A firm that rents assembly and test stations to factories needs an electric linear rod actuator, a motor-driven rod that pushes, pulls and lifts tooling. Hired stations are rebuilt every few weeks. The actuators are bolted down by many hands, shoved, carried by whatever sticks out and returned dirty. Between hires, fitters regrease them and change wearing parts with hand tools.

The stations leave two kinds of space, one long and narrow, the other short and wide. Both need the same stroke and force, and each takes 600 units a year.

The work is indoors at 5 to 40 °C, in dust and dry swarf, without washdown. The rod may point any way. A raised load must stay up when power fails or the stop button is pressed. A light on the unit shows that it is ready. Each cabinet already has a 220 V, 100 W servo amplifier with brake and ready contacts, and a 24 V supply.

| Need | Target or limit |
|---|---|
| Stroke | 300 mm |
| Payload, vertical | 5 kg |
| Top speed | 500 mm/s |
| Continuous thrust | 170 N |
| Side load at the rod's end, at any extension | 50 N |
| Rod travel between overhauls | 2,000 km |
| Long space, rod in, without mating plugs | 850 × 70 wide × 90 mm high |
| Short space, likewise | 660 × 150 wide × 90 mm high |
| Mass of each unit | 5.5 kg |
| Shove anywhere on the housings | 200 N |
| Station plate | M4 threads in pairs 46 mm apart, 70, 170, 303 and 436 mm behind the unit's front face |
| Front bracket | 34 mm pilot, four M5 on a 30 mm square |
| Tooling thread | M12 × 1.25, male on the rod |
| Customers' position switches | T-slot type: 5.2 mm mouth, 6.5 mm wide, 4.5 mm deep |

## Design

## What the stations do to it

- **Lifting.** 5 kg plus about 0.9 kg of moving parts at half a g asks 5.9 × 14.7 = 87 N. Spinning up the screw and rotor adds an estimated 25 N. The 170 N press therefore sets the continuous thrust.
- **Side load.** This is worst with the rod fully out. Its end is then 373 mm ahead of the front bush, and the bush is 76 mm ahead of the guide. The bush carries 50 × 450 / 76.5 = 294 N and the guide 244 N.
- **Shoves.** 200 N on the end of an in-line motor housing, 207 mm behind its joint to the body, is 41 N m.

## One body, two places for the motor

With the motor in line, the unit is 755 mm long over its connectors and 62 mm wide. With the motor folded back beside the body, it is 592 mm long and 132 mm wide. Neither fits the other's space, so I make both on one body. Its pieces then run at 1,200 a year.

| Choice | Taken | Weighed | Why it loses |
|---|---|---|---|
| Drive | 12 mm ball screw | Trapezoidal screw, about 50% efficient | 2π × 0.32 / 0.010 × 0.5 = 101 N |
| | | Toothed belt straight from the motor | 170 N needs a pulley of 0.32 / 170 = 1.9 mm radius |
| Lead | 10 mm | 5 mm | 250 mm/s at 3,000 rpm, and only 417 mm/s at the motor's limit of 5,000 rpm |
| | | 20 mm | 85 N |
| Guide | Rail inside the body | Two outer 10 mm guide rods | 19 mm bushings each side of a 25 mm bush, with four 2.5 mm walls, take 73 mm of the 70 |
| Folded drive | Belt, 69 mm centres | Pair of 1:1 gears | At the same centres, 34.5 mm radius on an axis 31 mm up cuts into the station plate |
| Body | Aluminium | Steel | The body's 1.7 kg becomes 4.9 kg, and the folded unit about 7.8 kg |

## Thrust, speed and holding

The amplifier suits a 40 mm frame servo of 0.32 N m rated and 0.95 N m peak at 3,000 rpm, bought for up to 5,000 rpm. Allowing 85% for the drive, it gives 2π × 0.32 × 0.85 / 0.010 = 171 N, and 507 N at peak. Speed is 3,000 × 10 / 60 = 500 mm/s.

A matched pair of 7000 angular contact bearings fixes the screw at the motor end. When the rod pushes, the thrust reaches the bearing retainer; when it pulls, it reaches a shoulder in the block.

A raised load drives the motor back with 5.9 × 9.81 × 0.010 / 2π = 0.09 N m. The motor's spring-applied brake holds about 0.3 N m.

## Keeping a long screw from whipping

With the rod in, the screw stands 374 mm ahead of its nut. With a 10 mm core it would whip at about 3,000 rpm, which is full speed. An acetal support on its free end runs inside the hollow rod and raises that to an estimated 13,000 rpm. A horizontal screw droops 0.14 mm and the support allows 0.08 mm, so it bears. A vertical screw touches it only after starting to bow.

## A rod that takes side load

The rod is 22 mm across with a 15 mm bore, which clears the 12 mm screw. At the bush it sees 50 N × 373 mm = 18.7 N m, or 23 MPa. The relief ahead of its rear thread is weaker, 16.6 mm across the same bore: 244 N × 29 mm = 7.1 N m, or up to 47 MPa, on top of the pull from tightening. Its rear end screws into a carriage on a size 12 rail, which also stops it turning. The ball nut floats 0.2 mm each way in the carriage until the screw's bearings have centred it, so nothing else in the body needs setting.

## Getting a screwdriver to the station plate

The M4 heads are 7 mm wide on rows 46 mm apart, which leaves 39 mm for the top cover. It is exactly that wide and carries a switch slot in each side. Magnets on the carriage work the switches through the aluminium.

## Folding the motor back

A 9 mm belt of 3 mm pitch runs from 30 teeth on the motor to 32 on the screw. With equal pulleys, a belt loss of only 2% would leave 171 × 0.98 = 168 N; these give 171 × 32 / 30 × 0.95 = 173 N even at 5% loss. Peak torque pulls 0.95 / 0.0143 = 66 N. Each span is set to 36 N, so the slack side keeps 3 N and the motor shaft carries 72 N of its 78 N. A draw screw pulls the motor plate along slots, and four M4 screws lock it.

A motor turn moves the folded rod 10 × 30 / 32 = 9.375 mm, against 10 mm in line, so the cabinet's amplifier must be set for the build it drives. With the folded unit's setting, an in-line rod sent 300 mm would try for 300 × 32 / 30 = 320 mm and run into its bumper.

## Pieces

| Piece | Material | Process and what it asks |
|---|---|---|
| Base | 6063-T6 | Extruded with 0.5 mm stock on underside, rail seat and shoulder, then milled |
| Top cover, both motor covers | 6063-T6 | Extruded; slots, screw ports and board grooves run full length |
| Front cap, carriage, nose, bearing block, motor bracket, motor plate, belt plate, rear cap, end plate, access plate | 6061-T6 | Milled; shared bores cut in one set-up |
| Rod | Steel C45 | Turned from tube, reamed, ground, hard chromed |
| Rod tip | Stainless 303 | Turned, flats milled |
| Tip support | Acetal | Turned |
| Retainer, spacer | 11SMnPb30 | Turned |
| Bumpers | TPU | Cut from tube; they swell into a groove |
| Belt cover | PC-ABS | Moulded; 2 mm walls, 1° draft, cored pillars |
| Boards | FR4 | Etched and reflowed |

Bought parts are the motor, ball screw, rail and block, bearings, bush, wiper, coupling, pulleys, belt, magnets, grease plug, lamps, connectors and fasteners.

## Wiring that stays still

No cable moves with the rod. One M12 connector feeds the motor's power and another its encoder. A ten-way header brings 24 V to a small board that switches the brake. The brake's supply runs through the stop button's contact, so a stop applies the brake without software. The amplifier's ready contact lights the lamp.

## Assembly and service

1. Screw the rail to the base and the carriage to the rail's block. Pass the screw and nut in from the rear and fit the tip support.
2. Screw in the rod. Bolt on the rear block with its bearings, then tighten the lock nut.
3. Run the carriage back to centre the nut, then forward to tighten its screws.
4. Slide the front cap over the rod and fit the top cover.
5. Add the motor and its cover. Plug in the end plate's leads, which let it stand 60 mm off, and close it. The folded motor is closed up first, then brought to the belt plate, belted, tensioned and locked.

The wiper comes out forwards over the rod. The belt is under four screws. At full stroke a plugged hole lines up with the nut's grease way.

## Check against the brief

| Target | Verdict |
|---|---|
| Stroke 300 mm | Met; bumpers stand 2 mm beyond each end |
| 5 kg vertical | Met on thrust: about 112 N of 171 N. Screw whip when vertical to be tested |
| 500 mm/s | Met when horizontal: in line at the motor's rated 3,000 rpm, with no margin, and folded at 3,200 of its 5,000 rpm, since the smaller pulley would leave 500 × 30 / 32 = 469 mm/s at 3,000. Vertical to be tested for whip |
| 170 N continuous | By calculation 171 N in line, and 173 N folded at a belt loss of 5%; to be tested with belt losses and a covered motor at 40 °C. Folded at full speed, this asks 0.32 × 335 = 107 W of the 100 W motor, for 0.6 s a stroke. That stays open until the motor's maker gives its continuous torque at 3,200 rpm; if it is too low, speed under full thrust must come down |
| 50 N side load | Not yet shown for the rod's strength: fatigue at its rear thread relief, with the 20 N m tightening, has to be worked out; its end bends about 0.6 mm when fully out, and play in the bush adds to that |
| 2,000 km | Screw: (3,800 / 170)³ million turns × 10 mm, over 100,000 km. Bush, wiper, tip support, guide, bearings and belt to be tested |
| Long space | Met: 755 × 62 × 79 mm |
| Short space | Met: 592 × 132 × 67 mm |
| 5.5 kg | Met by estimate: 4.2 kg in line, 4.6 kg folded, which leaves 0.9 kg for the screw brake |
| 200 N shove | Met on the station plate by calculation: the worst body joint, with peak thrust added, puts about 1,370 N on each of two M4 screws, 156 MPa. Missed if an in-line unit hangs by its front bracket alone: 200 × 661 / (2 × 20.8) = 3,200 N on each of two would open the joint at any preload that stainless screws bear, about 0.7 × 450 × 8.8 = 2,800 N. The front cap's M4 screws are therefore high-tensile steel, but their preload has still to be worked out for shove, thrust and weight together and for the aluminium under their heads and in the base's threads. A folded unit hung the same way, at about 2,500 N, is to be tested, as are the top cover and belt cover. Carrying a unit by its rod or a connector puts up to 5.5 × 9.81 = 54 N on it, screw brake included, before any jerk, also to be tested |
| Plate, bracket, tooling thread, switches | Met on sizes, but for the M4 heads' way past the top cover, which is open; switching by the magnets to be tested |
| Load held on power loss or stop | Met in line: 0.09 of about 0.3 N m. Missed when folded: the brake acts through the belt, so a broken belt would drop the load. A spring-applied brake of the same torque must sit on the screw, wired in place of the motor's, which must be left out; it takes some of the 68 mm of length to spare. Its seat and a longer screw end have to be worked out, as has a switch that cuts its current if the belt breaks while the motor holds the load; how far that falls first is to be tested |
| Ready light | Met: on top in line, on the end plate when folded |
| 600 a year of each | Met by the processes chosen |
| Hand-tool service | Met, though greasing the guide block means removing the top cover. A new bush has to be pressed in, which hand tools can't do well, so fitters get it ready pressed into a spare front cap, which its own four screws and two of the top cover's hold; that puts caps into stock |
| Dust and swarf | To be tested; the wiper guards the rod, but the cover's seams have no gasket and the breather is an open 2.5 mm hole. Each outward stroke draws in 114 cm³ of air, so the breather must get a filter |

Two more points stay open. The M4 heads pass the top cover with no nominal clearance and rely on 0.25 mm of play in their holes. Knurled heads can be 7.22 mm wide and the extrusion varies, so the cover's width must be worked out again before its die is cut. The bumpers take an estimated 2.9 J at the front against 1.7 J from 5 kg at full speed, which is also to be tested. The motor's push, up to 507 N in line and 507 × 32 / 30 = 541 N folded before belt loss, adds about 0.5 J for each millimetre of crush, so both bumpers have to be worked out with it.

The model that follows still lacks the screw brake with its belt switch, which holds up release of the folded unit, and the breather's filter. That filter, the preload of the front cap's screws, the rod's fatigue strength, the top cover's width and the bumpers hold up release of both.

design.py (build123d, millimetres) builds the pieces and their assembly, and ends with product, the parts list, where each made piece names the folder of its shop programs. Its other words: bodies: what moves as one, the first standing still; joins: how the copies of a body hold; joints: a tree, each at 0 in the pose drawn; flexible: thin and springy; couples: gears, screws, belts and cables; cables: drawn only; order: each copy with the way it comes from, and how far; show: about six seconds of the product at work; stands: false if it is held, hung or bolted down; mounted: what a wall, door or bench holds; carries: the load of its use; yearly: how many are made in a year; spec: the ratings, loads, sizes and flows of such a product; drives: what moves each axis; tools: tool points with their payload; unit: two parts of one bought reducer or screw; tolerances: datums, sizes and fits that matter, by piece. Part 1 of 3:

FILE: design.py
"""100 W ball-screw rod actuator, 300 mm stroke, in its two builds: motor in line, and motor folded back.

Pieces are drawn in the actuator's own axes: x across, toward the folded motor; y up from the underside;
z rearward along the rod. A station is a distance behind the front face.
"""
import math

from build123d import *


# ---- Ratings
STROKE = 300
OVERTRAVEL = 2  # to each bumper
LEAD = 10
MOTOR_RPM = 3000
MOTOR_TORQUE, MOTOR_PEAK = 0.32, 0.95  # N m
EFFICIENCY = 0.85
PAYLOAD_KG = 5
INLINE_OFFSET = (-5, 268, 0)  # where the inline build lies beside the folded one

# ---- Threads and fits
PITCH = {2.5: 0.45, 3: 0.5, 4: 0.7, 5: 0.8}
CLEAR = {2.5: 2.9, 3: 3.4, 4: 4.5}
COUNTERBORE = {3: 6.2, 4: 7.5}
SINK_D = 6.72  # head of an ISO 10642 M3
FINE_PITCH = 1
LEAD_IN, EDGE = 0.5, 0.3  # chamfers: where pieces enter, and on small edges
CORNER = 1  # chamfer along the body's edges
FOOT = 0.5  # caps, blocks and covers stop this far above the base's underside, so only the base bears on the machine
PILOT_PLAY = 0.02  # comes off each spigot
DOWEL_D, DOWEL_L, SET_SCREW_L = 3, 10, 4
DOWEL_HOLE = 5.5  # reamed depth on each side of a joint
EASED_D = 3.1  # the second hole of a piece that goes onto two dowels takes up their pitch error

# ---- Base
BODY_L, BODY_H, AXIS_H = 470, 56, 31
CAP_T, SEAM = 16, 0.8  # the seam is a chamfer on the cap's rear edges
BASE_W, BASE_H, BASE_L = 54, 26, BODY_L - CAP_T
CHANNEL_W, FLOOR_T, CHANNEL_R = 35, 5, 2
BASE_STOCK = 0.5  # on the extrusion's milled faces
SHOULDER_W, SHOULDER_H = 3, 2  # the rail's datum
DATUM_H, DATUM_GROOVE = 4, 0.7  # the groove above the datum edge
SIDE_LINE_H, SIDE_LINE = 18, 0.4  # a finer groove along each side
LEDGE_PITCH, LEDGE_STATIONS = 46, (70, 170, 303, 436)
LEDGE_HOLES = [(s * LEDGE_PITCH / 2, z - CAP_T) for z in LEDGE_STATIONS for s in (-1, 1)]
LOCATOR_D, LOCATOR_DEPTH = 4, 6  # H7, for the machine's dowels
LOCATORS = [(22, z - CAP_T) for z in (120, 380)]
END_SCREWS = [(s * 22, y) for y in (5.5, 20) for s in (-1, 1)]
END_DOWELS = [(s * 22, 13) for s in (-1, 1)]  # at both ends, placed from the rail's seat and shoulder
END_SCREW_L, END_GRIP, END_THREAD = 20, 10.5, 11

# ---- Top cover
COVER_W, SKIRT_W, COVER_T = 39, 38, 2  # an M4 head passes the cover on its way to the ledge
COVER_GAP = 0.2  # at each end
COVER_L = BASE_L - 2 * COVER_GAP
COVER_Z = CAP_T + COVER_GAP
COVER_STEP_H = 42
GROOVE_H, GROOVE_W = 48.5, 5.2  # the mouth of a T-slot for drop-in cylinder switches (Festo SMT-8M, SICK MZT8)
T_SLOT_W, GROOVE_DEPTH, GROOVE_LIP, GROOVE_WALL = 6.5, 4.5, 1.2, 1.5  # the switch clamps itself behind the lips
HAUNCH_H = 41.5  # inside, where the wall turns in round the slot
NEAR_SCREW, FAR_SCREW = (8, 32), (12, 35)  # inset and height; they differ so that the cover fits one way only
BREATHER_D, BREATHER_STATION = 2.5, 61
GREASE_PLUG_D, NOZZLE_WAY_D, GREASE_WAY_D = 6, 5, 3  # at full stroke a needle nozzle passes cover and carriage to the nut

# ---- Front cap
CAP_W, CAP_FILLET = 41, 2.5
PILOT_D, PILOT_H = 34, 3
FACE_SQUARE, FACE_THREAD = 30, 8
FACE_HOLES = [(s * FACE_SQUARE / 2, AXIS_H + t * FACE_SQUARE / 2) for t in (-1, 1) for s in (-1, 1)]
BOSS_D, BOSS_W, BOSS_L = 36, SKIRT_W - 2 * COVER_T - 0.2, 20  # reaches into the body at each end; the cover's skirts spring to it
WIPER_D, WIPER_L = 28, 4
WIPER_LIP_D, WIPER_NIP = 21.2, 0.2  # as sold; rod and seat squeeze its section by 13%
BUSH_D, BUSH_L = 25, 15  # H7; the bush is sold oversize and takes this size from its seat
ROD_WAY_D = 23
BUMPER_D, BUMPER_BORE, BUMPER_L, BUMPER_SEAT = 31, 25, 11, 5
REAR_BUMPER_BORE = 21  # the rear one reaches in to the solid face of the ball nut's flange
BUMPER_MOUTH_D, BUMPER_GROOVE_W = 30, 3  # the bumper is squeezed through the mouth and swells into the groove behind it

# ---- Guide: miniature rail, size 12, with a long block
RAIL_W, RAIL_H, RAIL_WAIST, RAIL_PITCH, RAIL_HOLES = 12, 8, 10, 25, 15
RAIL_L, RAIL_Z = RAIL_PITCH * RAIL_HOLES, 50
RAIL_HOLE_D, RAIL_SINK_D, RAIL_SINK = 3.5, 6, 4.5
RAIL_STATIONS = [RAIL_Z + RAIL_PITCH * (k + 0.5) for k in range(RAIL_HOLES)]
GUIDE_W, GUIDE_H, GUIDE_GAP, GUIDE_L, GUIDE_STEEL_L = 27, 13, 3, 45.4, 32.4
GUIDE_SQUARE, GUIDE_THREAD = 20, 3.5
GUIDE_HOLES = [(s * GUIDE_SQUARE / 2, t * GUIDE_SQUARE / 2) for t in (-1, 1) for s in (-1, 1)]

# ---- Ball screw 12 x 10 and its nut
SCREW_D, SCREW_FRONT = 12, 30
BEARING_Z = 465  # station of the collar's shoulder
COLLAR_D, COLLAR_L = 14, 6
JOURNAL_D, JOURNAL_L, JOURNAL_THREAD = 10, 30, 10
SHAFT_D, DRIVE_END_L = 8, 15
DRIVE_Z = BEARING_Z + JOURNAL_L
FREE_END_L, CLIP_SEAT, CLIP_GROOVE_D, CLIP_GROOVE_W, CLIP_T = 10, 7, 7.6, 0.9, 0.8  # DIN 471
KEY_W, KEY_DEPTH, HUB_KEY_DEPTH = 2, 1.2, 1  # DIN 6885
SCREW_KEY_L, MOTOR_KEY_L = 10, 16
SCREW_KEY_Z, MOTOR_KEY_Z = JOURNAL_L + 6, 15
NUT_D, NUT_BODY_L = 22, 30
NUT_SEAT_D = 22.4  # the nut floats in the carriage until the screw's bearings have centred it
FLANGE_D, FLANGE_W, FLANGE_H, FLANGE_T, FLANGE_SINK = 37, 32, 24, 8, 3.2
NUT_HOLES = [(s * 12.5, t * 7.5) for t in (-1, 1) for s in (-1, 1)]
NUT_OIL_Z = 14  # ahead of the flange
BEARING_D, BEARING_W, BALL_D, BALLS = 26, 8, 4.5, 9  # 7000
BEARING_WAY_D = 21.5
RETAINER_D, RETAINER_T, RETAINER_PCD, RETAINER_THREAD = 38, 4, 32, 7
RETAINER_HOLES = [(s * RETAINER_PCD / 8 ** 0.5, t * RETAINER_PCD / 8 ** 0.5) for t in (-1, 1) for s in (-1, 1)]
RETAINER_Z = BEARING_Z + 2 * BEARING_W
SEAT_L = 2 * BEARING_W - 0.5  # H7; even the thinnest pair stands proud, so the retainer clamps the outer rings
WELL_D = 39  # room for retainer and lock nut; H7 in the nose, where it pilots the motor bracket
SPACER_L, SPACER_BORE = 5, 10.1
LOCK_NUT_AF, LOCK_NUT_L, LOCK_SCREW_Z = 17, 8, 3
LOCK_NUT_R = LOCK_NUT_AF / math.sqrt(3)  # to the corner that holds the set screw
LOCK_NUT_Z = RETAINER_Z + SPACER_L
SUPPORT_D, SUPPORT_BORE, SUPPORT_L = 14.9, 8.06, 6.7
VENT_D, VENT_PCD, VENTS = 1.5, 11.5, 2  # the air in the rod passes the support through these

# ---- Carriage
CARRIAGE_Z = CAP_T + BOSS_L + BUMPER_L - BUMPER_SEAT + OVERTRAVEL + STROKE  # its front, retracted
NUT_Z = BODY_L - BOSS_L - BUMPER_L + BUMPER_SEAT - OVERTRAVEL - FLANGE_T  # its rear
CARRIAGE_L = NUT_Z - CARRIAGE_Z
CARRIAGE_W, CARRIAGE_TOP, CARRIAGE_BEVEL = 31, 46, 5
CARRIAGE_FOOT, LIP_H = FLOOR_T + GUIDE_H, 3
BAY_Z, BAY_W, BAY_R, BAY_FLOOR = 41, 27, 3.5, 5  # the open bay over the guide block's screws
SCREW_WAY_D, NUT_SEAT_L, NUT_THREAD = 14, NUT_BODY_L + 1, 8
MAGNET_D, MAGNET_L, MAGNET_SEAT_D, MAGNET_SEAT_L = 5, 5, 5.1, 5.5
MAGNETS = [(s * 10, 41) for s in (-1, 1)]  # poles along the stroke, each 10 from its groove: about 6 mT for a 2.8 mT switch
GREASE_STATION = NUT_Z - NUT_OIL_Z - STROKE

# ---- Rod
ROD_D, ROD_OUT = 22, 22
ROD_PLAY, ROD_BORE = 0.12, 15  # play before chrome; the bore is reamed H8
ROD_L = ROD_OUT + CARRIAGE_Z
ROD_SEAT_D, ROD_SPIGOT_L, ROD_SPIGOT_PLAY = 18.5, 12, 0.02  # a ground spigot centres the rod in the carriage
ROD_THREAD_D, ROD_END_L = 18, 26  # the thread runs on from the spigot to this far behind the shoulder
ROD_SEAT_L, SOCKET_THREAD_L, ROD_SOCKET_L = ROD_SPIGOT_L + 1, ROD_END_L + 4, ROD_END_L + 8
ROD_AF, ROD_FLATS_L, ROD_FLATS_Z, ROD_FLATS_R = 19, 10, ROD_L - 10, 4  # spanner flats, which never reach the bush
RELIEF_W, RELIEF_DEPTH = 2, 0.7  # thread run-outs
PLUG_THREAD_D, PLUG_THREAD_L, PLUG_TAP_L, PLUG_SOCKET_L = 18, 20, 22, 26
TIP_COLLAR_L, TIP_FLATS_L, TIP_AF, TIP_TURN = 13, 9, 18, -20
STUD_D, STUD_PITCH, STUD_L = 12, 1.25, 30  # M12 x 1.25, the ISO 15552 rod end
JAM_NUT_AF, JAM_NUT_T, JAM_NUT_GAP, JAM_NUT_TURN = 18, 6, 4, 20  # it stands free until it locks the user's rod end

# ---- Servo motor, 40 mm frame
MOTOR_W, MOTOR_L, MOTOR_FLANGE_T, MOTOR_R = 40, 105, 5, 4
MOTOR_PILOT_D, MOTOR_PILOT_H, MOTOR_PCD, MOTOR_SHAFT_L = 30, 2.5, 46, 25
MOTOR_HOLES = [(s * MOTOR_PCD / 8 ** 0.5, t * MOTOR_PCD / 8 ** 0.5) for t in (-1, 1) for s in (-1, 1)]
MOTOR_BORE, STATOR_BORE, STATOR_SLOTS, AIR_GAP = 35, 20, 12, 0.4
STACK_Z, STACK_L, END_TURNS = -48, 34, 5
MOTOR_BEARING_D, MOTOR_BEARING_W, MOTOR_BEARING_Z = 19, 6, (-6, -61)
BRAKE_Z, BRAKE_L, BRAKE_DISC_D, BRAKE_DISC_T = -83, 19, 27, 2.5
ENCODER_L, ENCODER_DISC_D, ENCODER_DISC_Z, ENCODER_WALL = 21, 24, -94, 1.5
OUTLET_W, OUTLET_H, OUTLET_L, OUTLET_WALL, OUTLET_DEPTH = 24, 8.5, 14, 1, 6  # the block of sockets on the encoder's cap
OUTLETS = {"power": (-7, 8, 4.5), "brake": (0, 4, 2.2), "encoder": (7, 7, 3)}  # each plug's x and width, and its lead's diameter
OUTLET_PLUG_L, LATCH_BARB = 7, (2, 0.4, 1.5)  # what stands out of the socket; the barb's width, height and length

# ---- Inline build
HOOD_W, HOOD_H, HOOD_R, HOOD_FOOT_R, WALL = 62, 78, 4, 2, 2
HOOD_Y = (FOOT + HOOD_H) / 2  # its middle
HOOD_LINE_DROP, HOOD_LINE_W, HOOD_LINE_DEPTH = 6, 0.8, 0.5  # the seam below the top, along each side and down the nose
NOSE_L = 38
NOSE_ANGLE = math.degrees(math.atan2(HOOD_H - BODY_H, NOSE_L))
HOOD_Z, HOOD_L = BODY_L + NOSE_L, 159
PLATE_T = 10  # rear cap and end plate
ACCESS_W, ACCESS_L, ACCESS_R, ACCESS_PITCH, ACCESS_UP = 50, 20, 4, 40, 26
ACCESS_T, ACCESS_PLAY, ACCESS_THREAD = 3, 0.2, 6
WINDOW_W, WINDOW_L, WINDOW_R, WINDOW_Z = 26, 13, 4.5, 24  # reaches lock nut and coupling
HUB_D, HUB_L, JAW_L, JAW_ANGLE, SPIDER_CORE = 20, 11, 8, 50, 12
CLAMP_X, CLAMP_Z, CLAMP_SEAT, CLAMP_SLIT = -6.8, 3.5, 3, 1
INLINE_MOTOR_Z = DRIVE_Z + DRIVE_END_L + 2 + MOTOR_SHAFT_L
BRACKET_W, BRACKET_L, SPIGOT_L, BRACKET_THREAD = 42, INLINE_MOTOR_Z - HOOD_Z, 3, 8
TIE_SCREWS = [(s * 25.5, 48) for s in (-1, 1)]  # they hold the motor cover to the nose
TIE_GRIP, TIE_THREAD, TIE_BOSS_D, TIE_SLIT = 92, 10, 7, 2.4  # their channels are drilled away behind the heads
FLOOR_PORTS, CORNER_PORTS = [(s * 13, 6) for s in (-1, 1)], [(s * 25.5, 72.5) for s in (-1, 1)]
REAR_CAP_SCREWS = FLOOR_PORTS + CORNER_PORTS
HOOD_DOWELS = [(s * 25.5, 13) for s in (-1, 1)]  # at both ends of the motor cover
PORT_D, PORT_BORE, PORT_SLIT = 6.6, 2.5, 1.4  # the motor covers' ports, for M3 screws or dowels
PORT_THREAD, PLATE_SINK = 10, 4  # for the screws of rear cap and end plate
LIGHT_D, LIGHT_HEAD_D, LIGHT_INSET = 3, 4.5, 9
INLINE_BOARD_H = 67
INLINE_PORTS = {"power": (13, 26), "encoder": (-13, 26)}
REAR_EARTH = (-17, 13.5)

# ---- Folded build
BLOCK_T, BLOCK_H, BLOCK_SLOPE_L, BLOCK_CORNER = 22, 58, 10, 1.5
KEY_WAY_Z, KEY_WAY_THREAD = LOCK_NUT_Z + LOCK_SCREW_Z, 6  # M3 with a blanking screw; a key reaches the lock nut's set screw through it
BELT_PITCH, BELT_TEETH, BELT_W = 3, 77, 9  # HTD 231-3M-9; the peak torque pulls 66 N
PULLEY_TEETH, MOTOR_PULLEY_TEETH = 32, 30  # the motor's smaller pulley makes up for the belt's loss
CENTRES = (BELT_TEETH - (PULLEY_TEETH + MOTOR_PULLEY_TEETH) / 2) * BELT_PITCH / 2
BELT_BACK, BELT_LAND = 0.8, 0.38
BELT_TOOTH = [(0.35, 1.15), (0.65, 0.94), (0.88, 0.55), (1.1, 0)]
PULLEY_D, PULLEY_L, PULLEY_FACE, PULLEY_FLANGE_D, PULLEY_GROOVE = 29.8, 13.5, 10.4, 33, (1.28, 2, 0.88)
MOTOR_PULLEY_D = 27.89
PULLEY_STEP_D = 5  # the motor's pulley stops on the shaft's end at this step in its bore
HOUSING_Z, HOUSING_W, HOUSING_T = BODY_L + BLOCK_T, 126, 13
HOUSING_H = BLOCK_H - FOOT
HOUSING_X, HOUSING_Y = (HOUSING_W - BASE_W) / 2, (FOOT + BLOCK_H) / 2  # its middle
REBATE_L, REBATE_DEPTH = 2.5, 1.5
BELT_BAY_W, HOUSING_FLOOR = 35, 3
SLACKEN, TIGHTEN = 2, 1  # the motor's travel toward the screw and away from it
HOUSING_SINK, HOUSING_THREAD, HOUSING_ROW = 5, 10, 21.5
SHELF_X, SHELF_R = (-18, 84), 4.25  # the heads of the eight M4 screws lie on this shelf beside the belt
HOUSING_SCREWS = [(s * 13, AXIS_H + t * HOUSING_ROW) for t in (-1, 1) for s in (-1, 1)]
HOUSING_DOWELS = [(-22, 42), (22, AXIS_H + HOUSING_ROW)]
TENSION_SCREWS = [(CENTRES + s * 9, AXIS_H + t * HOUSING_ROW) for t in (-1, 1) for s in (-1, 1)]
TENSION_SCREW_L, TENSION_WASHER_D, TENSION_WASHER_T = 16, 8, 0.8  # ISO 10644: the washer is captive
GUARD_T, GUARD_EAR_T, GUARD_NOTCH, GUARD_R, GUARD_INSET = 22, 12, 8.5, 1.5, 4.5
GUARD_WALL, GUARD_DRAFT, GUARD_BOSS_D, GUARD_CORE_D = 2, 1, 7.4, 5
GUARD_SCREW_THREAD = 7
WASHER_D, WASHER_BORE, WASHER_T = 7, 3.2, 0.5  # ISO 7089: carries each screw's load onto its pillar's wall
GUARD_SCREWS = [(s * (HOUSING_W / 2 - GUARD_INSET), t * (HOUSING_H / 2 - GUARD_INSET)) for t in (-1, 1) for s in (-1, 1)]
CAN_W, CAN_H, CAN_R, CAN_X, CAN_INSET = 70, 67, 3, 70, 4.5
CAN_Y = (FOOT + CAN_H) / 2  # its middle
CAN_SCREWS = [(CAN_X + s * (CAN_W / 2 - CAN_INSET), y) for y in (FOOT + CAN_INSET, CAN_H - CAN_INSET) for s in (-1, 1)]
MOTOR_PLATE_T, PAD_T, PAD_W, PAD_R = 4, 6, 52, 6
MOTOR_SEAT, MOTOR_WAY_D = 3, 20
TONGUE_D, TONGUE_L, TONGUE_REACH, TONGUE_TIP_R = BELT_BAY_W - 0.2, 2, 23.5, 8  # runs in the belt plate's slide
DRAW_LUG_T, DRAW_LUG_H, DRAW_Z = 6, 7, 4  # a screw from the far side draws the motor by this lug
SLIDE_END = CENTRES + TONGUE_REACH + TIGHTEN - BELT_BAY_W / 2  # the centre of its far end
FOLDED_MOTOR_Z = HOUSING_Z - PAD_T - MOTOR_PLATE_T
CAN_Z = FOLDED_MOTOR_Z - HOOD_L
FOLDED_BOARD_X = 99  # the header's legs end 2 short of the cover's wall
FOLDED_PORTS = {"power": (57.5, CAN_Y + 18), "encoder": (57.5, CAN_Y - 18)}
LAMP_AT, LAMP_W = (71, CAN_Y), 7
LAMP_D, LAMP_L = 6, 11  # its plug passes the hole ahead of it
END_EARTH = (42, 20)

# ---- Electrics
PANEL_T, EARTH_THREAD, LUG_T, LUG_L = 3, 6.4, 0.75, 17
SPRING_WASHER_D, SPRING_WASHER_W, SPRING_WASHER_T = 7.6, 1.5, 0.9  # DIN 127 B, pressed flat
M12_D, M12_HOLE, M12_NOSE_L, M12_NUT_D, M12_NUT_T = 12, 12.2, 13, 16, 3
M12_TAIL, M12_BOOT, M12_FLANGE_AF, M12_FLANGE_T = 8, 3, 15, 3  # fitted from inside; the leads are potted in the boot
M12_SEAT = (18, M12_FLANGE_AF + 0.2, 3.5)  # length, width and corner of the pocket that keeps a flange from turning
M12_INSERT_D, M12_KEY = 9.6, (1.5, 1.2)
M12_NUT_SLOT = (2, 1.2)  # width and depth, for a pin spanner
SLOT_L, SLOT_W, SLOT_R, LATCH_L, LATCH_W, SLOT_DROP = 45, 11.5, 2, 25, 2.5, -1.5
NIP = 0.09  # on the barbs of lamp and light pipe, which are drawn as crushed in their reamed holes, and across the plugs
BARB_H, BARB_PITCH = 0.15, 0.9
HEADER_PLAY, HEADER_TAIL, HEADER_WAYS, HEADER_PITCH = 0.3, 6, 10, 3.5
LEG_W, LEG_HOLE, LEG_X, LEG_L = 0.8, 1.4, 3.5, 3.5  # the header's square legs
LEGS = [(LEG_X, HEADER_PITCH * (k - (HEADER_WAYS - 1) / 2)) for k in range(HEADER_WAYS)]
EAR_PITCH, EAR_H, EAR_D, EAR_T, EAR_THREAD = 51, 7.2, 5.6, 3, 6  # the header's flange, which is screwed to the end plate
BOARD_L, BOARD_W, BOARD_T, BOARD_R = 36, 50, 1.6, 1
CARD_PLAY, CARD_LIP, CARD_RIB = 0.3, 1.5, 1.5  # the covers' board grooves
SOCKET_X, SOCKET_D, SOCKET_H, SOCKET_PITCH, PLUG_H = 15, 4.3, 4, 1.25, 7.3  # JST GH
SOCKETS = {"brake": (6, 3), "lamp": (-8, 2)}  # y on the board, ways
EARTH_WIRE_D, LAMP_WIRE_D = 1.8, 1.6
EARTH_OUT = ((2.3, -2.3), (2.3, 2.3))  # where the earth wire leaves the boot, inline and folded
CABLE_WAYS = {  # the points that each lead passes, with its heading there: inline, then folded
    "power": ([((-11, 22, 645), (-1, 0.6, 0)), ((-19, 33, 645), (-0.2, 0.8, 0)), ((-16, 47, 645), (0.8, 1, 0)),
               ((-3, 53, 645), (1, 0, 0)), ((10, 47, 646), (0.9, -1, 0.3)), ((14, 32, 653), (-0.2, -0.9, 0.8))],
              [((78, 6, 365), (0.9, -0.2, -0.8)), ((90, 15, 349), (0.2, 1.2, -0.8)), ((63, 49, 337), (-0.9, 0.4, -0.8))]),
    "encoder": ([((9, 35, 645), (-1.2, -0.1, 0)), ((-17, 51, 653), (0.2, 1.2, 0.6)), ((-9, 59, 658), (1, 0.2, 0.3)),
                 ((4, 55, 658), (0.8, -0.9, -0.2)), ((1, 33, 651), (-0.9, -0.7, 0))],
                [((88, 34, 349), (0, 0.3, -0.9)), ((63, 55, 336), (-1.5, -0.2, 0.2)), ((50, 29, 340), (0.3, -1.3, -0.3))]),
    "brake": ([((8, 26, 647), (-1, -0.6, 0.2)), ((-15, 23, 656), (-0.6, 1, 0.5)), ((-8, 42, 657), (1, 0.7, -0.3)), ((-5, 44, 656), (1.1, 0.7, -0.4))],
              [((66, 28, 370), (-0.3, -1.2, -0.4)), ((59, 13, 357), (-0.5, -0.4, -1.2)), ((57, 20, 336), (0.5, 0.9, -0.8))]),
    "earth": ([((14, 21, 660), (-0.6, -1, -0.8)), ((11, 17, 659), (-1, -1.1, 0.3))], [((51, 52, 331), (-1.1, -0.6, 0.5))]),
    "lamp": ([], [((80, 29, 334), (1.2, -0.6, 0.8))]),
}

# ---- Screws: standard, thread, length and finish
CAP, BUTTON, SUNK, SET, HEX, PLAIN, BLACK = "ISO4762", "ISO7380", "ISO10642", "ISO4026", "ISO4017", "stainless steel", "blackened steel"
SCREWS = {
    "Cover screw": (BUTTON, 3, 6, PLAIN), "Front cap screw": (CAP, 4, END_SCREW_L, BLACK), "Rear block screw": (CAP, 4, END_SCREW_L, BLACK),
    "Rail screw": (CAP, 3, 8, BLACK), "Carriage screw": (CAP, 3, 8, BLACK), "Ball nut screw": (CAP, 3, 12, BLACK),
    "Retainer screw": (CAP, 3, 10, BLACK), "Lock screw": (SET, 3, SET_SCREW_L, BLACK), "Earth screw": (CAP, 4, 6, PLAIN),
    "Access screw": (SUNK, 3, 8, PLAIN), "Clamp screw": (CAP, 2.5, 8, BLACK), "Inline motor screw": (CAP, 4, 40, BLACK),
    "Belt plate screw": (CAP, 4, 16, BLACK), "Draw screw": (CAP, 3, 12, PLAIN), "Pulley screw": (SET, 3, SET_SCREW_L, BLACK),
    "Belt cover screw": (CAP, 3, 18, PLAIN), "Folded motor screw": (CAP, 4, 12, BLACK), "Motor cover screw": (SUNK, 3, 12, PLAIN),
    "End plate screw": (CAP, 3, 14, BLACK), "Blanking screw": (SET, 3, SET_SCREW_L, BLACK), "Tie screw": (CAP, 4, 100, BLACK),
    "Header screw": (CAP, 2.5, 8, PLAIN), "Cover bolt": (HEX, 3, 6, PLAIN), "Rear cap screw": (CAP, 3, 14, PLAIN),
}

UP = (Align.CENTER, Align.CENTER, Align.MIN)
DOWN = (Align.CENTER, Align.CENTER, Align.MAX)
AXIS_AT = [(0, AXIS_H)]


# ---------------------------------------------------------------- features
def facing(point, way):
    """A place whose z points along way."""
    return Location(Plane(point, z_dir=way))


def rear(points, z):
    return [Pos(x, y, z) for x, y in points]


def front(points, z):
    return [Pos(x, y, z) * Rot(0, 180, 0) for x, y in points]


def bore(places, d, depth, lead=0.0):
    """Flat-bottomed holes, each down the z of its place, with a 45 degree lead-in."""
    with Locations(*places):
        Cylinder(d / 2, depth, align=DOWN, mode=Mode.SUBTRACT)
        if lead:
            Cone(d / 2, d / 2 + lead, lead, align=DOWN, mode=Mode.SUBTRACT)


def tapped(places, d, depth):
    """Blind threads, drilled three pitches deeper."""
    bore(places, d, depth)
    bore(places, d - PITCH[d], depth + 3 * PITCH[d])


def counterbored(places, d, sink, through):
    bore(places, COUNTERBORE[d], sink)
    bore(places, CLEAR[d], through)


def countersunk(places, through):
    bore(places, CLEAR[3], through, (SINK_D - CLEAR[3]) / 2)


def dowelled(places, d=DOWEL_D, depth=DOWEL_HOLE):
    """Reamed holes, drilled 1 deeper."""
    bore(places, d, depth, EDGE)
    bore(places, d - 0.2, depth + 1)


def dowel_pair(places):
    """The first hole locates, and the second only clocks."""
    dowelled(places[:1])
    dowelled(places[1:], EASED_D)


def mirrored(half):
    """The closed outline of a section that is symmetric about x = 0, from its half at +x."""
    return [*half, *[(-x, y) for x, y in reversed(half)]]


def end_edges(part, end):
    """The outer edges of the face at the front (0) or rear (-1) end."""
    return part.faces().filter_by(Plane.XY).sort_by(Axis.Z)[end].outer_wire().edges()


def turned(profile):
    """The solid that a profile of (radius, z) points sweeps about z."""
    with BuildPart() as piece:
        with BuildSketch(Plane.XZ):
            Polygon(*profile, align=None)
        revolve(axis=Axis.Z)
    return piece.part


def ring(outer, inner, length, edge=0.0):
    with BuildPart() as piece:
        with BuildSketch():
            Circle(outer / 2)
            Circle(inner / 2, mode=Mode.SUBTRACT)
        extrude(amount=length)
        if edge:
            chamfer(piece.edges().filter_by(GeomType.CIRCLE), edge)
    return piece.part


# ---------------------------------------------------------------- sections
def base_section(stock=0.0):
    """The extrusion; stock is left on the underside, the rail's seat and its shoulder."""
    w, c, rail = BASE_W / 2, CHANNEL_W / 2, RAIL_W / 2
    with BuildSketch() as section:
        Polygon(*mirrored([(w - CORNER, -stock), (w - CORNER, 0), (w, CORNER)][not stock:] + [
            (w, DATUM_H - DATUM_GROOVE), (w - DATUM_GROOVE, DATUM_H), (w, DATUM_H + DATUM_GROOVE),
            (w, SIDE_LINE_H - SIDE_LINE), (w - SIDE_LINE, SIDE_LINE_H), (w, SIDE_LINE_H + SIDE_LINE),
            (w, BASE_H - LEAD_IN), (w - LEAD_IN, BASE_H), (c, BASE_H), (c, FLOOR_T)]), align=None)
        fillet([v for v in section.vertices() if abs(v.Y - FLOOR_T) < 1e-6], CHANNEL_R)
        with Locations((rail - stock, FLOOR_T)):
            Rectangle(SHOULDER_W + stock, SHOULDER_H, align=Align.MIN)
        if stock:
            with Locations((0, FLOOR_T)):
                Rectangle(RAIL_W, stock, align=(Align.CENTER, Align.MIN))
    return section.sketch


def cover_section():
    w, skirt, inner = COVER_W / 2, SKIRT_W / 2, SKIRT_W / 2 - COVER_T
    neck = w - GROOVE_DEPTH - GROOVE_WALL
    with BuildSketch() as section:
        Polygon(*mirrored([(skirt, BASE_H), (skirt, COVER_STEP_H - CORNER), (w, COVER_STEP_H), (w, BODY_H - CORNER), (w - CORNER, BODY_H)]), align=None)
        Polygon(*mirrored([(inner, BASE_H), (inner, HAUNCH_H), (neck, HAUNCH_H + inner - neck), (neck, BODY_H - COVER_T)]), align=None, mode=Mode.SUBTRACT)
        fillet([v for v in section.vertices() if abs(v.Y - BODY_H + COVER_T) < 1e-6], CORNER)
        with Locations((-w, GROOVE_H), (w, GROOVE_H)):  # switch grooves
            Rectangle(2 * GROOVE_DEPTH, GROOVE_W, mode=Mode.SUBTRACT)
        with Locations(*[(s * (w - (GROOVE_DEPTH + GROOVE_LIP) / 2), GROOVE_H) for s in (-1, 1)]):
            RectangleRounded(GROOVE_DEPTH - GROOVE_LIP, T_SLOT_W, 0.4, mode=Mode.SUBTRACT)
    return section.sketch


def cap_outline():
    w, top = BASE_W / 2, CAP_W / 2
    with BuildSketch() as outline:
        Polygon(*mirrored([(w, FOOT), (w, BASE_H), (top, BASE_H), (top, BODY_H)]), align=None)
        fillet([v for v in outline.vertices() if abs(v.Y - BASE_H) < 1e-6 and abs(v.X) < w], CAP_FILLET)
        chamfer([v for v in outline.vertices() if abs(v.X) == w or v.Y == BODY_H], CORNER)
    return outline.sketch


def boss_outline():
    with BuildSketch() as outline:
        with Locations(*AXIS_AT):
            Circle(BOSS_D / 2)
            Rectangle(BOSS_W, BOSS_D + 2, mode=Mode.INTERSECT)
    return outline.sketch


def carriage_outline():
    """The lip under the far side bears on the guide block's datum face, and so sets the bores along the rail."""
    w, face, low = CARRIAGE_W / 2, GUIDE_W / 2, CARRIAGE_FOOT - LIP_H
    with BuildSketch() as outline:
        Polygon(*mirrored([(w, CARRIAGE_FOOT), (w, CARRIAGE_TOP - CARRIAGE_BEVEL), (w - CARRIAGE_BEVEL, CARRIAGE_TOP)]), align=None)
        Polygon((face, CARRIAGE_FOOT), (face, low + LEAD_IN), (face + LEAD_IN, low), (w, low), (w, CARRIAGE_FOOT), align=None)
    return outline.sketch


def block_outline(width):
    """Bearing block and belt plate: both begin flush with the base's near side."""
    with BuildSketch() as outline:
        with Locations((-BASE_W / 2, FOOT)):
            Rectangle(width, HOUSING_H, align=Align.MIN)
        chamfer(outline.vertices(), BLOCK_CORNER)
    return outline.sketch


def hood_outline(inset=0.0):
    with BuildSketch() as outline:
        with Locations((0, HOOD_Y)):
            Rectangle(HOOD_W - 2 * inset, HOOD_H - FOOT - 2 * inset)
        fillet(outline.vertices().group_by(Axis.Y)[-1], HOOD_R - inset)
        fillet(outline.vertices().group_by(Axis.Y)[0], max(HOOD_FOOT_R - inset, CORNER))
    return outline.sketch


def hood_lines():
    with BuildSketch() as lines:
        with Locations(*[(s * HOOD_W / 2, HOOD_H - HOOD_LINE_DROP) for s in (-1, 1)]):
            Rectangle(2 * HOOD_LINE_DEPTH, HOOD_LINE_W)
    return lines.sketch


def open_channel(place, boss=PORT_D, hole=PORT_BORE, slit=PORT_SLIT):
    """A channel on an extrusion's wall, open along the x of its place."""
    with Locations(place):
        Circle(boss / 2)
        Rectangle(boss / 2 + CORNER, boss, align=(Align.MAX, Align.CENTER))
        Circle(hole / 2, mode=Mode.SUBTRACT)
        Rectangle(boss / 2, slit, align=(Align.MIN, Align.CENTER), mode=Mode.SUBTRACT)


def hood_section():
    rib_x, groove_y = BOARD_W / 2 - CARD_LIP, INLINE_BOARD_H - BOARD_T / 2
    with BuildSketch() as section:
        add(hood_outline())
        add(hood_outline(WALL), mode=Mode.SUBTRACT)
        add(hood_lines(), mode=Mode.SUBTRACT)
        with Locations(*[(x + math.copysign(CORNER / 2, x), y) for x, y in CORNER_PORTS]):  # these ports fill the corners above the board
            RectangleRounded(PORT_D + CORNER, PORT_D + 2 * CORNER, 0.6)
        for x, y in FLOOR_PORTS:
            open_channel(Location((x, y, 0), 90))
        for x, y in HOOD_DOWELS + CORNER_PORTS:
            open_channel(Location((x, y, 0), 180 if x > 0 else 0))
        for x, y in TIE_SCREWS:
            open_channel(Location((x, y, 0), 180 if x > 0 else 0), TIE_BOSS_D, CLEAR[4], TIE_SLIT)
        with Locations(*[(s * (rib_x + HOOD_W / 2 - CORNER) / 2, groove_y) for s in (-1, 1)]):  # board grooves
            RectangleRounded(HOOD_W / 2 - CORNER - rib_x, BOARD_T + 2 * (CARD_PLAY + CARD_RIB), 0.4)
        with Locations((0, groove_y)):
            Rectangle(BOARD_W + 2 * CARD_PLAY, BOARD_T + 2 * CARD_PLAY, mode=Mode.SUBTRACT)
    return section.sketch


def can_outline(inset=0.0):
    return rounded(CAN_W - 2 * inset, CAN_H - FOOT - 2 * inset, CAN_R - inset, (CAN_X, CAN_Y))


def can_section():
    groove_x, rib_y = FOLDED_BOARD_X - BOARD_T / 2, BOARD_W / 2 - CARD_LIP
    rib_w = CAN_X + CAN_W / 2 - CORNER - groove_x + BOARD_T / 2 + CARD_PLAY + CARD_RIB
    with BuildSketch() as section:
        add(can_outline())
        add(can_outline(WALL), mode=Mode.SUBTRACT)
        for x, y in CAN_SCREWS:  # screw ports, each filling its corner
            with Locations((x + math.copysign(WALL, x - CAN_X), y + math.copysign(WALL, y - CAN_Y))):
                RectangleRounded(PORT_D + 2 * WALL, PORT_D + 2 * WALL, 2)
        add(can_outline(), mode=Mode.INTERSECT)
        with Locations(*[(CAN_X + CAN_W / 2 - CORNER - rib_w / 2, CAN_Y + s * (rib_y + 2.5)) for s in (-1, 1)]):  # board grooves
            RectangleRounded(rib_w, 5, 0.4)
        with Locations((groove_x, CAN_Y)):
            Rectangle(BOARD_T + 2 * CARD_PLAY, BOARD_W + 2 * CARD_PLAY, mode=Mode.SUBTRACT)
        for x, y in CAN_SCREWS:
            with Locations(Location((x, y, 0), 0 if x < CAN_X else 180)):
                Circle(PORT_BORE / 2, mode=Mode.SUBTRACT)
                Rectangle(PORT_D, PORT_SLIT, align=(Align.MIN, Align.CENTER), mode=Mode.SUBTRACT)
    return section.sketch


def slot_outline(inset=0.0):
    """The signal header's window: x along the board's edge, y away from the board's underside."""
    with BuildSketch() as outline:
        with Locations((0, SLOT_DROP + SLOT_W / 2)):
            RectangleRounded(SLOT_L - 2 * inset, SLOT_W - 2 * inset, SLOT_R - inset)
        with Locations((0, SLOT_DROP + (SLOT_W + LATCH_W) / 2)):
            RectangleRounded(LATCH_L - 2 * inset, SLOT_W + LATCH_W - 2 * inset, SLOT_R - inset)
    return outline.sketch


def rounded(width, height, radius, at=(0, 0)):
    with BuildSketch() as outline:
        with Locations(at):
            RectangleRounded(width, height, radius)
    return outline.sketch


def slide_outline(x0, x1, y, width):
    with BuildSketch() as outline:
        with Locations(((x0 + x1) / 2, y)):
            SlotCenterToCenter(x1 - x0, width)
    return outline.sketch


def shelf_outline():
    x0, x1 = SHELF_X
    return rounded(x1 - x0, 2 * (HOUSING_ROW + SHELF_R), SHELF_R, ((x0 + x1) / 2, AXIS_H))


def taut_outline(r, tip_r, tip):
    """A taut line round two circles, the first about the origin and the second about x = tip."""
    slant = math.acos((r - tip_r) / tip)
    x, y = math.cos(slant), math.sin(slant)
    with BuildSketch() as outline:
        with BuildLine():
            root = ThreePointArc((r * x, r * y), (-r, 0), (r * x, -r * y))
            end = ThreePointArc((tip + tip_r * x, -tip_r * y), (tip + tip_r, 0), (tip + tip_r * x, tip_r * y))
            Line(root @ 1, end @ 0)
            Line(end @ 1, root @ 0)
        make_face()
    return outline.sketch


def tongue_outline():
    """Round where the slide guides it, and drawn out to carry the lug."""
    return Pos(CENTRES, AXIS_H) * taut_outline(TONGUE_D / 2, TONGUE_TIP_R, TONGUE_REACH - TONGUE_TIP_R)


def draw_lug_outline():
    with BuildSketch() as outline:
        add(tongue_outline())
        with Locations((CENTRES + TONGUE_REACH, AXIS_H)):
            Rectangle(2 * DRAW_LUG_T, TONGUE_D, mode=Mode.INTERSECT)
    return outline.sketch


def nose_plan():
    """The nose seen from above, drawn with its length along y."""
    w, hood = BASE_W / 2, HOOD_W / 2
    with BuildSketch() as plan:
        with BuildLine():
            Polyline((hood, NOSE_L), (0, NOSE_L), (0, 0), (w, 0))
            TangentArc((hood, NOSE_L), (w, 0), tangent=(0, -1))
        make_face()
        mirror(about=Plane.YZ)
    return plan.sketch


def top_plane(y):
    """Looks up at height y; its sketch y runs forward."""
    return Plane((0, y, 0), x_dir=(1, 0, 0), z_dir=(0, 1, 0))


def bay_outline():
    return top_plane(CARRIAGE_TOP) * Pos(0, -BAY_Z) * rounded(BAY_W, BAY_W, BAY_R)


def window_outline():
    return top_plane(HOOD_H) * Pos(0, -WINDOW_Z) * rounded(WINDOW_W, WINDOW_L, WINDOW_R)


def access_outline(play=0.0):
    return rounded(ACCESS_W + 2 * play, ACCESS_L + 2 * play, ACCESS_R + play)


SLOPE = Plane(Pos(0, BODY_H, 0) * Rot(-90 - NOSE_ANGLE, 0, 0) * Pos(0, -ACCESS_UP, 0))  # on the nose, at the access plate's middle
ACCESS_HOLES = [(s * ACCESS_PITCH / 2, 0) for s in (-1, 1)]
REAR_SLOT = Location((0, INLINE_BOARD_H, 0), 180)
KEY_WAY = facing((0, FOOT, KEY_WAY_Z - BODY_L), (0, -1, 0))
END_SLOT = Location((FOLDED_BOARD_X, CAN_Y, 0), 90)
REAR_EARS = [(s * EAR_PITCH / 2, INLINE_BOARD_H - EAR_H) for s in (-1, 1)]
END_EARS = [(FOLDED_BOARD_X - EAR_H, CAN_Y + s * EAR_PITCH / 2) for s in (-1, 1)]
NOSE_LINE_DROP = HOOD_LINE_DROP * math.cos(math.radians(NOSE_ANGLE))  # below the slope
DRAW_WAY = facing((HOUSING_W - BASE_W / 2, AXIS_H, DRAW_Z), (1, 0, 0))  # on the belt plate
DRAW_THREAD = facing((CENTRES + TONGUE_REACH, AXIS_H, MOTOR_PLATE_T + PAD_T + DRAW_Z), (1, 0, 0))  # on the motor plate


def cover_screw_places(width, z, inward):
    """The near and the far screw at the end of the top cover that lies at z."""
    return [facing((s * width / 2, y, z + inward * inset), (s, 0, 0)) for s, (inset, y) in ((-1, NEAR_SCREW), (1, FAR_SCREW))]


COVER_SCREWS = cover_screw_places(SKIRT_W, CAP_T, 1) + cover_screw_places(SKIRT_W, BODY_L, -1)
FRONT_BOSS_HOLES, REAR_BOSS_HOLES = cover_screw_places(BOSS_W, CAP_T, 1), cover_screw_places(BOSS_W, 0, -1)


# ---------------------------------------------------------------- the body, common to both builds
def make_base():
    with BuildPart() as base:
        extrude(base_section(), amount=BASE_L, dir=(0, 0, 1))
        bore([facing((x, BASE_H, z), (0, 1, 0)) for x, z in LEDGE_HOLES], CLEAR[4], BASE_H)
        bore([facing((0, FLOOR_T, z - CAP_T), (0, 1, 0)) for z in RAIL_STATIONS], 3, FLOOR_T)  # M3
        dowelled([facing((x, 0, z), (0, -1, 0)) for x, z in LOCATORS], LOCATOR_D, LOCATOR_DEPTH)
        tapped(front(END_SCREWS, 0) + rear(END_SCREWS, BASE_L), 4, END_THREAD)
        bore(front(END_DOWELS, 0) + rear(END_DOWELS[:1], BASE_L), DOWEL_D, DOWEL_HOLE, EDGE)  # reamed
        bore(rear(END_DOWELS[1:], BASE_L), EASED_D, DOWEL_HOLE, EDGE)
    return base.part


def make_top_cover():
    with BuildPart() as cover:
        extrude(cover_section(), amount=COVER_L, dir=(0, 0, 1))
        bore([Pos(0, 0, -COVER_Z) * place for place in COVER_SCREWS], CLEAR[3], COVER_T)
        bore([facing((SKIRT_W / 2, AXIS_H, GREASE_STATION - COVER_Z), (1, 0, 0))], GREASE_PLUG_D, COVER_T)
        bore([facing((GROOVE_DEPTH - COVER_W / 2, GROOVE_H, BREATHER_STATION - COVER_Z), (-1, 0, 0))], BREATHER_D, COVER_T)
    return cover.part


def bumper_seat(place):
    bore([place], BUMPER_MOUTH_D, BUMPER_SEAT, LEAD_IN)
    bore([place * Pos(0, 0, BUMPER_GROOVE_W - BUMPER_SEAT)], BUMPER_D, BUMPER_GROOVE_W)


def make_front_cap():
    with BuildPart() as cap:
        extrude(cap_outline(), amount=CAP_T, dir=(0, 0, 1))
        chamfer(end_edges(cap, 0), LEAD_IN)
        chamfer(end_edges(cap, -1), SEAM)
        extrude(Pos(0, 0, CAP_T) * boss_outline(), amount=BOSS_L)
        with Locations(*AXIS_AT):
            Cylinder(PILOT_D / 2, PILOT_H, align=DOWN)
        chamfer(end_edges(cap, 0) + end_edges(cap, -1), LEAD_IN)
        bore(front(AXIS_AT, -PILOT_H), WIPER_D, WIPER_L, LEAD_IN)
        bore(front(AXIS_AT, WIPER_L - PILOT_H), BUSH_D, BUSH_L, EDGE)
        bumper_seat(*rear(AXIS_AT, CAP_T + BOSS_L))
        bore(rear(AXIS_AT, CAP_T + BOSS_L), ROD_WAY_D, CAP_T + BOSS_L)
        tapped(front(FACE_HOLES, 0), 5, FACE_THREAD)
        counterbored(front(END_SCREWS, 0), 4, CAP_T - END_GRIP, CAP_T)
        dowel_pair(rear(END_DOWELS, CAP_T))
        bore(FRONT_BOSS_HOLES, 3, BOSS_W / 2)  # M3
    return cap.part


def make_carriage():
    with BuildPart() as carriage:
        extrude(carriage_outline(), amount=CARRIAGE_L, dir=(0, 0, 1))
        extrude(bay_outline(), amount=CARRIAGE_FOOT + BAY_FLOOR - CARRIAGE_TOP, mode=Mode.SUBTRACT)
        bore(front(AXIS_AT, 0), ROD_SEAT_D, ROD_SEAT_L, EDGE)  # H7
        bore(front(AXIS_AT, 0), ROD_THREAD_D, SOCKET_THREAD_L)  # M18 x 1
        bore(front(AXIS_AT, 0), ROD_THREAD_D - FINE_PITCH, ROD_SOCKET_L)
        bore(rear(AXIS_AT, CARRIAGE_L), NUT_SEAT_D, NUT_SEAT_L, LEAD_IN)
        bore(rear(AXIS_AT, CARRIAGE_L), SCREW_WAY_D, CARRIAGE_L)
        tapped(rear([(x, AXIS_H + y) for x, y in NUT_HOLES], CARRIAGE_L), 3, NUT_THREAD)
        bore([facing((x, CARRIAGE_FOOT + BAY_FLOOR, BAY_Z + z), (0, 1, 0)) for x, z in GUIDE_HOLES], CLEAR[3], BAY_FLOOR)
        bore(front(MAGNETS, 0), MAGNET_SEAT_D, MAGNET_SEAT_L)
        bore([facing((CARRIAGE_W / 2, AXIS_H, CARRIAGE_L - NUT_OIL_Z), (1, 0, 0))], NOZZLE_WAY_D, CARRIAGE_W / 2)
    return carriage.part


def make_rod():
    r, spigot, thread, plug = (ROD_D - ROD_PLAY) / 2, (ROD_SEAT_D - ROD_SPIGOT_PLAY) / 2, ROD_THREAD_D / 2, PLUG_THREAD_D / 2
    core, relief, end = plug - FINE_PITCH / 2, ROD_L + ROD_SPIGOT_L, ROD_L + ROD_END_L
    with BuildPart() as rod:
        with BuildSketch(Plane.XZ):
            Polygon((plug + EDGE, 0), (r - LEAD_IN, 0), (r, LEAD_IN), (r, ROD_L), (spigot, ROD_L), (spigot, relief - EDGE), (spigot - EDGE, relief),
                    (thread - RELIEF_DEPTH, relief), (thread - RELIEF_DEPTH, relief + RELIEF_W), (thread, relief + RELIEF_W),  # M18 x 1
                    (thread, end - LEAD_IN), (thread - LEAD_IN, end), (ROD_BORE / 2 + EDGE, end), (ROD_BORE / 2, end - EDGE),
                    (ROD_BORE / 2, PLUG_SOCKET_L), (core, PLUG_SOCKET_L), (core, PLUG_TAP_L),
                    (plug, PLUG_TAP_L), (plug, EDGE), align=None)  # M18 x 1
        revolve(axis=Axis.Z)
        with BuildSketch(Plane.XZ):  # spanner flats
            with Locations(*[(s * (ROD_AF / 2 + ROD_FLATS_R), ROD_FLATS_Z) for s in (-1, 1)]):
                SlotCenterToCenter(ROD_FLATS_L, 2 * ROD_FLATS_R, rotation=90)
        extrude(amount=ROD_D, both=True, mode=Mode.SUBTRACT)
    return rod.part


def make_rod_tip():
    r, plug, stud, end = (ROD_D - ROD_PLAY) / 2, PLUG_THREAD_D / 2, STUD_D / 2, -TIP_COLLAR_L - STUD_L
    with BuildPart() as tip:
        with BuildSketch(Plane.XZ):
            Polygon((0, end), (stud - CORNER, end), (stud, end + CORNER), (stud, -TIP_COLLAR_L - RELIEF_W),
                    (stud - CORNER, -TIP_COLLAR_L - RELIEF_W), (stud - CORNER, -TIP_COLLAR_L),
                    (r - CORNER, -TIP_COLLAR_L), (r, CORNER - TIP_COLLAR_L), (r, -LEAD_IN), (r - LEAD_IN, 0),
                    (plug - RELIEF_DEPTH, 0), (plug - RELIEF_DEPTH, RELIEF_W), (plug, RELIEF_W),
                    (plug, PLUG_THREAD_L - RELIEF_DEPTH), (plug - RELIEF_DEPTH, PLUG_THREAD_L), (0, PLUG_THREAD_L), align=None)
        revolve(axis=Axis.Z)
        with BuildSketch(Plane.XY.offset(-TIP_COLLAR_L)):  # four spanner flats
            Circle(ROD_D)
            Rectangle(TIP_AF, TIP_AF, mode=Mode.SUBTRACT)
        extrude(amount=TIP_FLATS_L, mode=Mode.SUBTRACT)
    return tip.part


def make_tip_support():
    with BuildPart() as support:
        add(ring(SUPPORT_D, SUPPORT_BORE, SUPPORT_L, LEAD_IN))
        with PolarLocations(VENT_PCD / 2, VENTS):
            Cylinder(VENT_D / 2, SUPPORT_L, align=UP, mode=Mode.SUBTRACT)
    return support.part


def make_spacer():
    return ring(COLLAR_D, SPACER_BORE, SPACER_L, EDGE)


def make_bumper():
    return ring(BUMPER_D, BUMPER_BORE, BUMPER_L)


def make_rear_bumper():
    return ring(BUMPER_D, REAR_BUMPER_BORE, BUMPER_L)


def make_retainer():
    with BuildPart() as retainer:
        add(ring(RETAINER_D, BEARING_WAY_D, RETAINER_T, EDGE))
        bore(rear(RETAINER_HOLES, RETAINER_T), CLEAR[3], RETAINER_T)
    return retainer.part

def bearing_seat(length):
    """What nose and bearing block share: the bores for the fixed bearings, and the joint to the base."""
    floor = BEARING_Z + SEAT_L - BODY_L
    bore(rear(AXIS_AT, length), WELL_D, length - floor, LEAD_IN)
    bore(rear(AXIS_AT, floor), BEARING_D, SEAT_L, LEAD_IN)
    bumper_seat(*front(AXIS_AT, -BOSS_L))
    bore(front(AXIS_AT, -BOSS_L), BEARING_WAY_D, BOSS_L)
    tapped(rear([(x, AXIS_H + y) for x, y in RETAINER_HOLES], floor), 3, RETAINER_THREAD)
    counterbored(rear(END_SCREWS, length), 4, length - END_GRIP, length)
    dowelled(front(END_DOWELS, 0))
    bore(REAR_BOSS_HOLES, 3, BOSS_W / 2)  # M3


def make_board():
    with BuildPart() as board:
        with BuildSketch():
            RectangleRounded(BOARD_L, BOARD_W, BOARD_R, align=(Align.MIN, Align.CENTER))
            with Locations(*LEGS):
                Circle(LEG_HOLE / 2, mode=Mode.SUBTRACT)
        extrude(amount=BOARD_T)
    return board.part


def connector_seats(places):
    """From an end plate's inside: for each M12 connector, a pocket for its hexagon and a hole for its thread."""
    length, width, corner = M12_SEAT
    for place in places:
        extrude(place * rounded(length, width, corner), amount=PANEL_T - PLATE_T, mode=Mode.SUBTRACT)
        extrude(place * rounded(length + 2 * LEAD_IN, width + 2 * LEAD_IN, corner + LEAD_IN), amount=-LEAD_IN, taper=45, mode=Mode.SUBTRACT)
    bore(places, M12_HOLE, PLATE_T)


# ---------------------------------------------------------------- inline build
def make_nose():
    with BuildPart() as nose:
        with BuildSketch(SLOPE):  # the sloping top with its rounded edges
            Rectangle(HOOD_W, 4 * HOOD_H)
        extrude(amount=-2 * HOOD_H)
        fillet(nose.faces().sort_by(Axis(SLOPE.origin, SLOPE.z_dir))[-1].edges().sort_by(SortBy.LENGTH)[-2:], HOOD_R)
        extrude(Rot(90, 0, 0) * nose_plan(), amount=HOOD_H + 1, dir=(0, 1, 0), mode=Mode.INTERSECT)
        extrude(hood_outline(), amount=NOSE_L, dir=(0, 0, 1), mode=Mode.INTERSECT)
        with Locations(*[SLOPE.location * Pos(s * HOOD_W / 2, 0, -NOSE_LINE_DROP) for s in (-1, 1)]):  # the seam runs out as the sides curve in
            Box(2 * HOOD_LINE_DEPTH, 2 * NOSE_L, HOOD_LINE_W, mode=Mode.SUBTRACT)
        extrude(boss_outline(), amount=-BOSS_L)
        chamfer(end_edges(nose, 0), LEAD_IN)
        bearing_seat(NOSE_L)
        extrude(SLOPE * access_outline(ACCESS_PLAY), amount=-ACCESS_T, mode=Mode.SUBTRACT)
        tapped([SLOPE.location * place for place in rear(ACCESS_HOLES, -ACCESS_T)], 3, ACCESS_THREAD)
        extrude(window_outline(), amount=AXIS_H - HOOD_H, mode=Mode.SUBTRACT)
        tapped(rear([(x, AXIS_H + y) for x, y in MOTOR_HOLES], NOSE_L), 4, BRACKET_THREAD)
        tapped(rear(TIE_SCREWS, NOSE_L), 4, TIE_THREAD)
        dowelled(rear(HOOD_DOWELS, NOSE_L))
    return nose.part


def make_access_plate():
    with BuildPart() as plate:
        extrude(access_outline(), amount=-ACCESS_T)
        chamfer(end_edges(plate, -1), LEAD_IN)
        countersunk(rear(ACCESS_HOLES, 0), ACCESS_T)
    return plate.part


def make_motor_bracket():
    with BuildPart() as bracket:
        extrude(rounded(BRACKET_W, BRACKET_W, MOTOR_R), amount=BRACKET_L)
        Cylinder((WELL_D - PILOT_PLAY) / 2, SPIGOT_L, align=DOWN)
        chamfer(end_edges(bracket, 0), LEAD_IN)
        bore([Pos(0, 0, BRACKET_L)], MOTOR_PILOT_D, BRACKET_L + SPIGOT_L, LEAD_IN)
        bore(rear(MOTOR_HOLES, BRACKET_L), CLEAR[4], BRACKET_L)
    return bracket.part


def make_inline_motor_cover():
    with BuildPart() as cover:
        extrude(hood_section(), amount=HOOD_L, dir=(0, 0, 1))
        bore([facing((0, HOOD_H, HOOD_L - LIGHT_INSET), (0, 1, 0))], LIGHT_D, WALL)
        dowel_pair(front(HOOD_DOWELS, 0))
        dowel_pair(rear(HOOD_DOWELS, HOOD_L))
        bore(rear(TIE_SCREWS, HOOD_L), COUNTERBORE[4], HOOD_L - TIE_GRIP)
        bore(rear(REAR_CAP_SCREWS, HOOD_L), 3, PORT_THREAD)  # M3
    return cover.part


def make_rear_cap():
    with BuildPart() as cap:
        extrude(hood_outline(), amount=PLATE_T, dir=(0, 0, 1))
        chamfer(end_edges(cap, -1), CORNER)
        extrude(REAR_SLOT * slot_outline(), amount=PLATE_T, dir=(0, 0, 1), mode=Mode.SUBTRACT)
        extrude(hood_lines(), amount=PLATE_T, dir=(0, 0, 1), mode=Mode.SUBTRACT)
        connector_seats(front(INLINE_PORTS.values(), 0))
        counterbored(rear(REAR_CAP_SCREWS, PLATE_T), 3, PLATE_SINK, PLATE_T)
        dowelled(front(HOOD_DOWELS, 0))
        tapped(front(REAR_EARS, 0), 2.5, EAR_THREAD)
        tapped(front([REAR_EARTH], 0), 4, EARTH_THREAD)
    return cap.part


# ---------------------------------------------------------------- folded build
def make_bearing_block():
    with BuildPart() as block:
        extrude(block_outline(BASE_W), amount=BLOCK_T, dir=(0, 0, 1))
        with BuildSketch(Plane.YZ):  # the top falls to the cover's height
            Polygon((BODY_H, 0), (BLOCK_H, 0), (BLOCK_H, BLOCK_SLOPE_L), align=None)
        extrude(amount=BASE_W, both=True, mode=Mode.SUBTRACT)
        extrude(boss_outline(), amount=-BOSS_L)
        chamfer(end_edges(block, 0), LEAD_IN)
        bearing_seat(BLOCK_T)
        tapped(rear(HOUSING_SCREWS, BLOCK_T), 4, HOUSING_THREAD)
        dowelled(rear(HOUSING_DOWELS, BLOCK_T))
        bore([KEY_WAY], 3, KEY_WAY_THREAD)
        bore([KEY_WAY], 3 - PITCH[3], AXIS_H)
    return block.part


def make_belt_plate():
    with BuildPart() as plate:
        extrude(block_outline(HOUSING_W), amount=HOUSING_T, dir=(0, 0, 1))
        with Locations((-BASE_W / 2, 0, 0)):  # shadow gap at the joint
            Box(REBATE_DEPTH, BLOCK_H, REBATE_L, align=Align.MIN, mode=Mode.SUBTRACT)
        extrude(slide_outline(CENTRES - SLACKEN, SLIDE_END, AXIS_H, BELT_BAY_W), amount=HOUSING_T, mode=Mode.SUBTRACT)  # the motor plate's slide
        chamfer(plate.faces().sort_by(Axis.Z)[0].inner_wires()[0].edges(), LEAD_IN)
        extrude(Pos(0, 0, HOUSING_FLOOR) * slide_outline(0, SLIDE_END, AXIS_H, BELT_BAY_W), amount=HOUSING_T, mode=Mode.SUBTRACT)
        extrude(Pos(0, 0, HOUSING_T) * shelf_outline(), amount=-HOUSING_SINK, mode=Mode.SUBTRACT)
        bore(front(AXIS_AT, 0), BELT_BAY_W, HOUSING_FLOOR)
        for x, y in TENSION_SCREWS:
            extrude(slide_outline(x - SLACKEN, x + TIGHTEN, y, CLEAR[4]), amount=HOUSING_T, mode=Mode.SUBTRACT)
        bore(front(HOUSING_SCREWS, 0), CLEAR[4], HOUSING_T)
        bore([DRAW_WAY], CLEAR[3], BELT_BAY_W / 2)
        dowel_pair(front(HOUSING_DOWELS, 0))
        tapped(rear([(HOUSING_X + x, HOUSING_Y + y) for x, y in GUARD_SCREWS], HOUSING_T), 3, GUARD_SCREW_THREAD)
    return plate.part
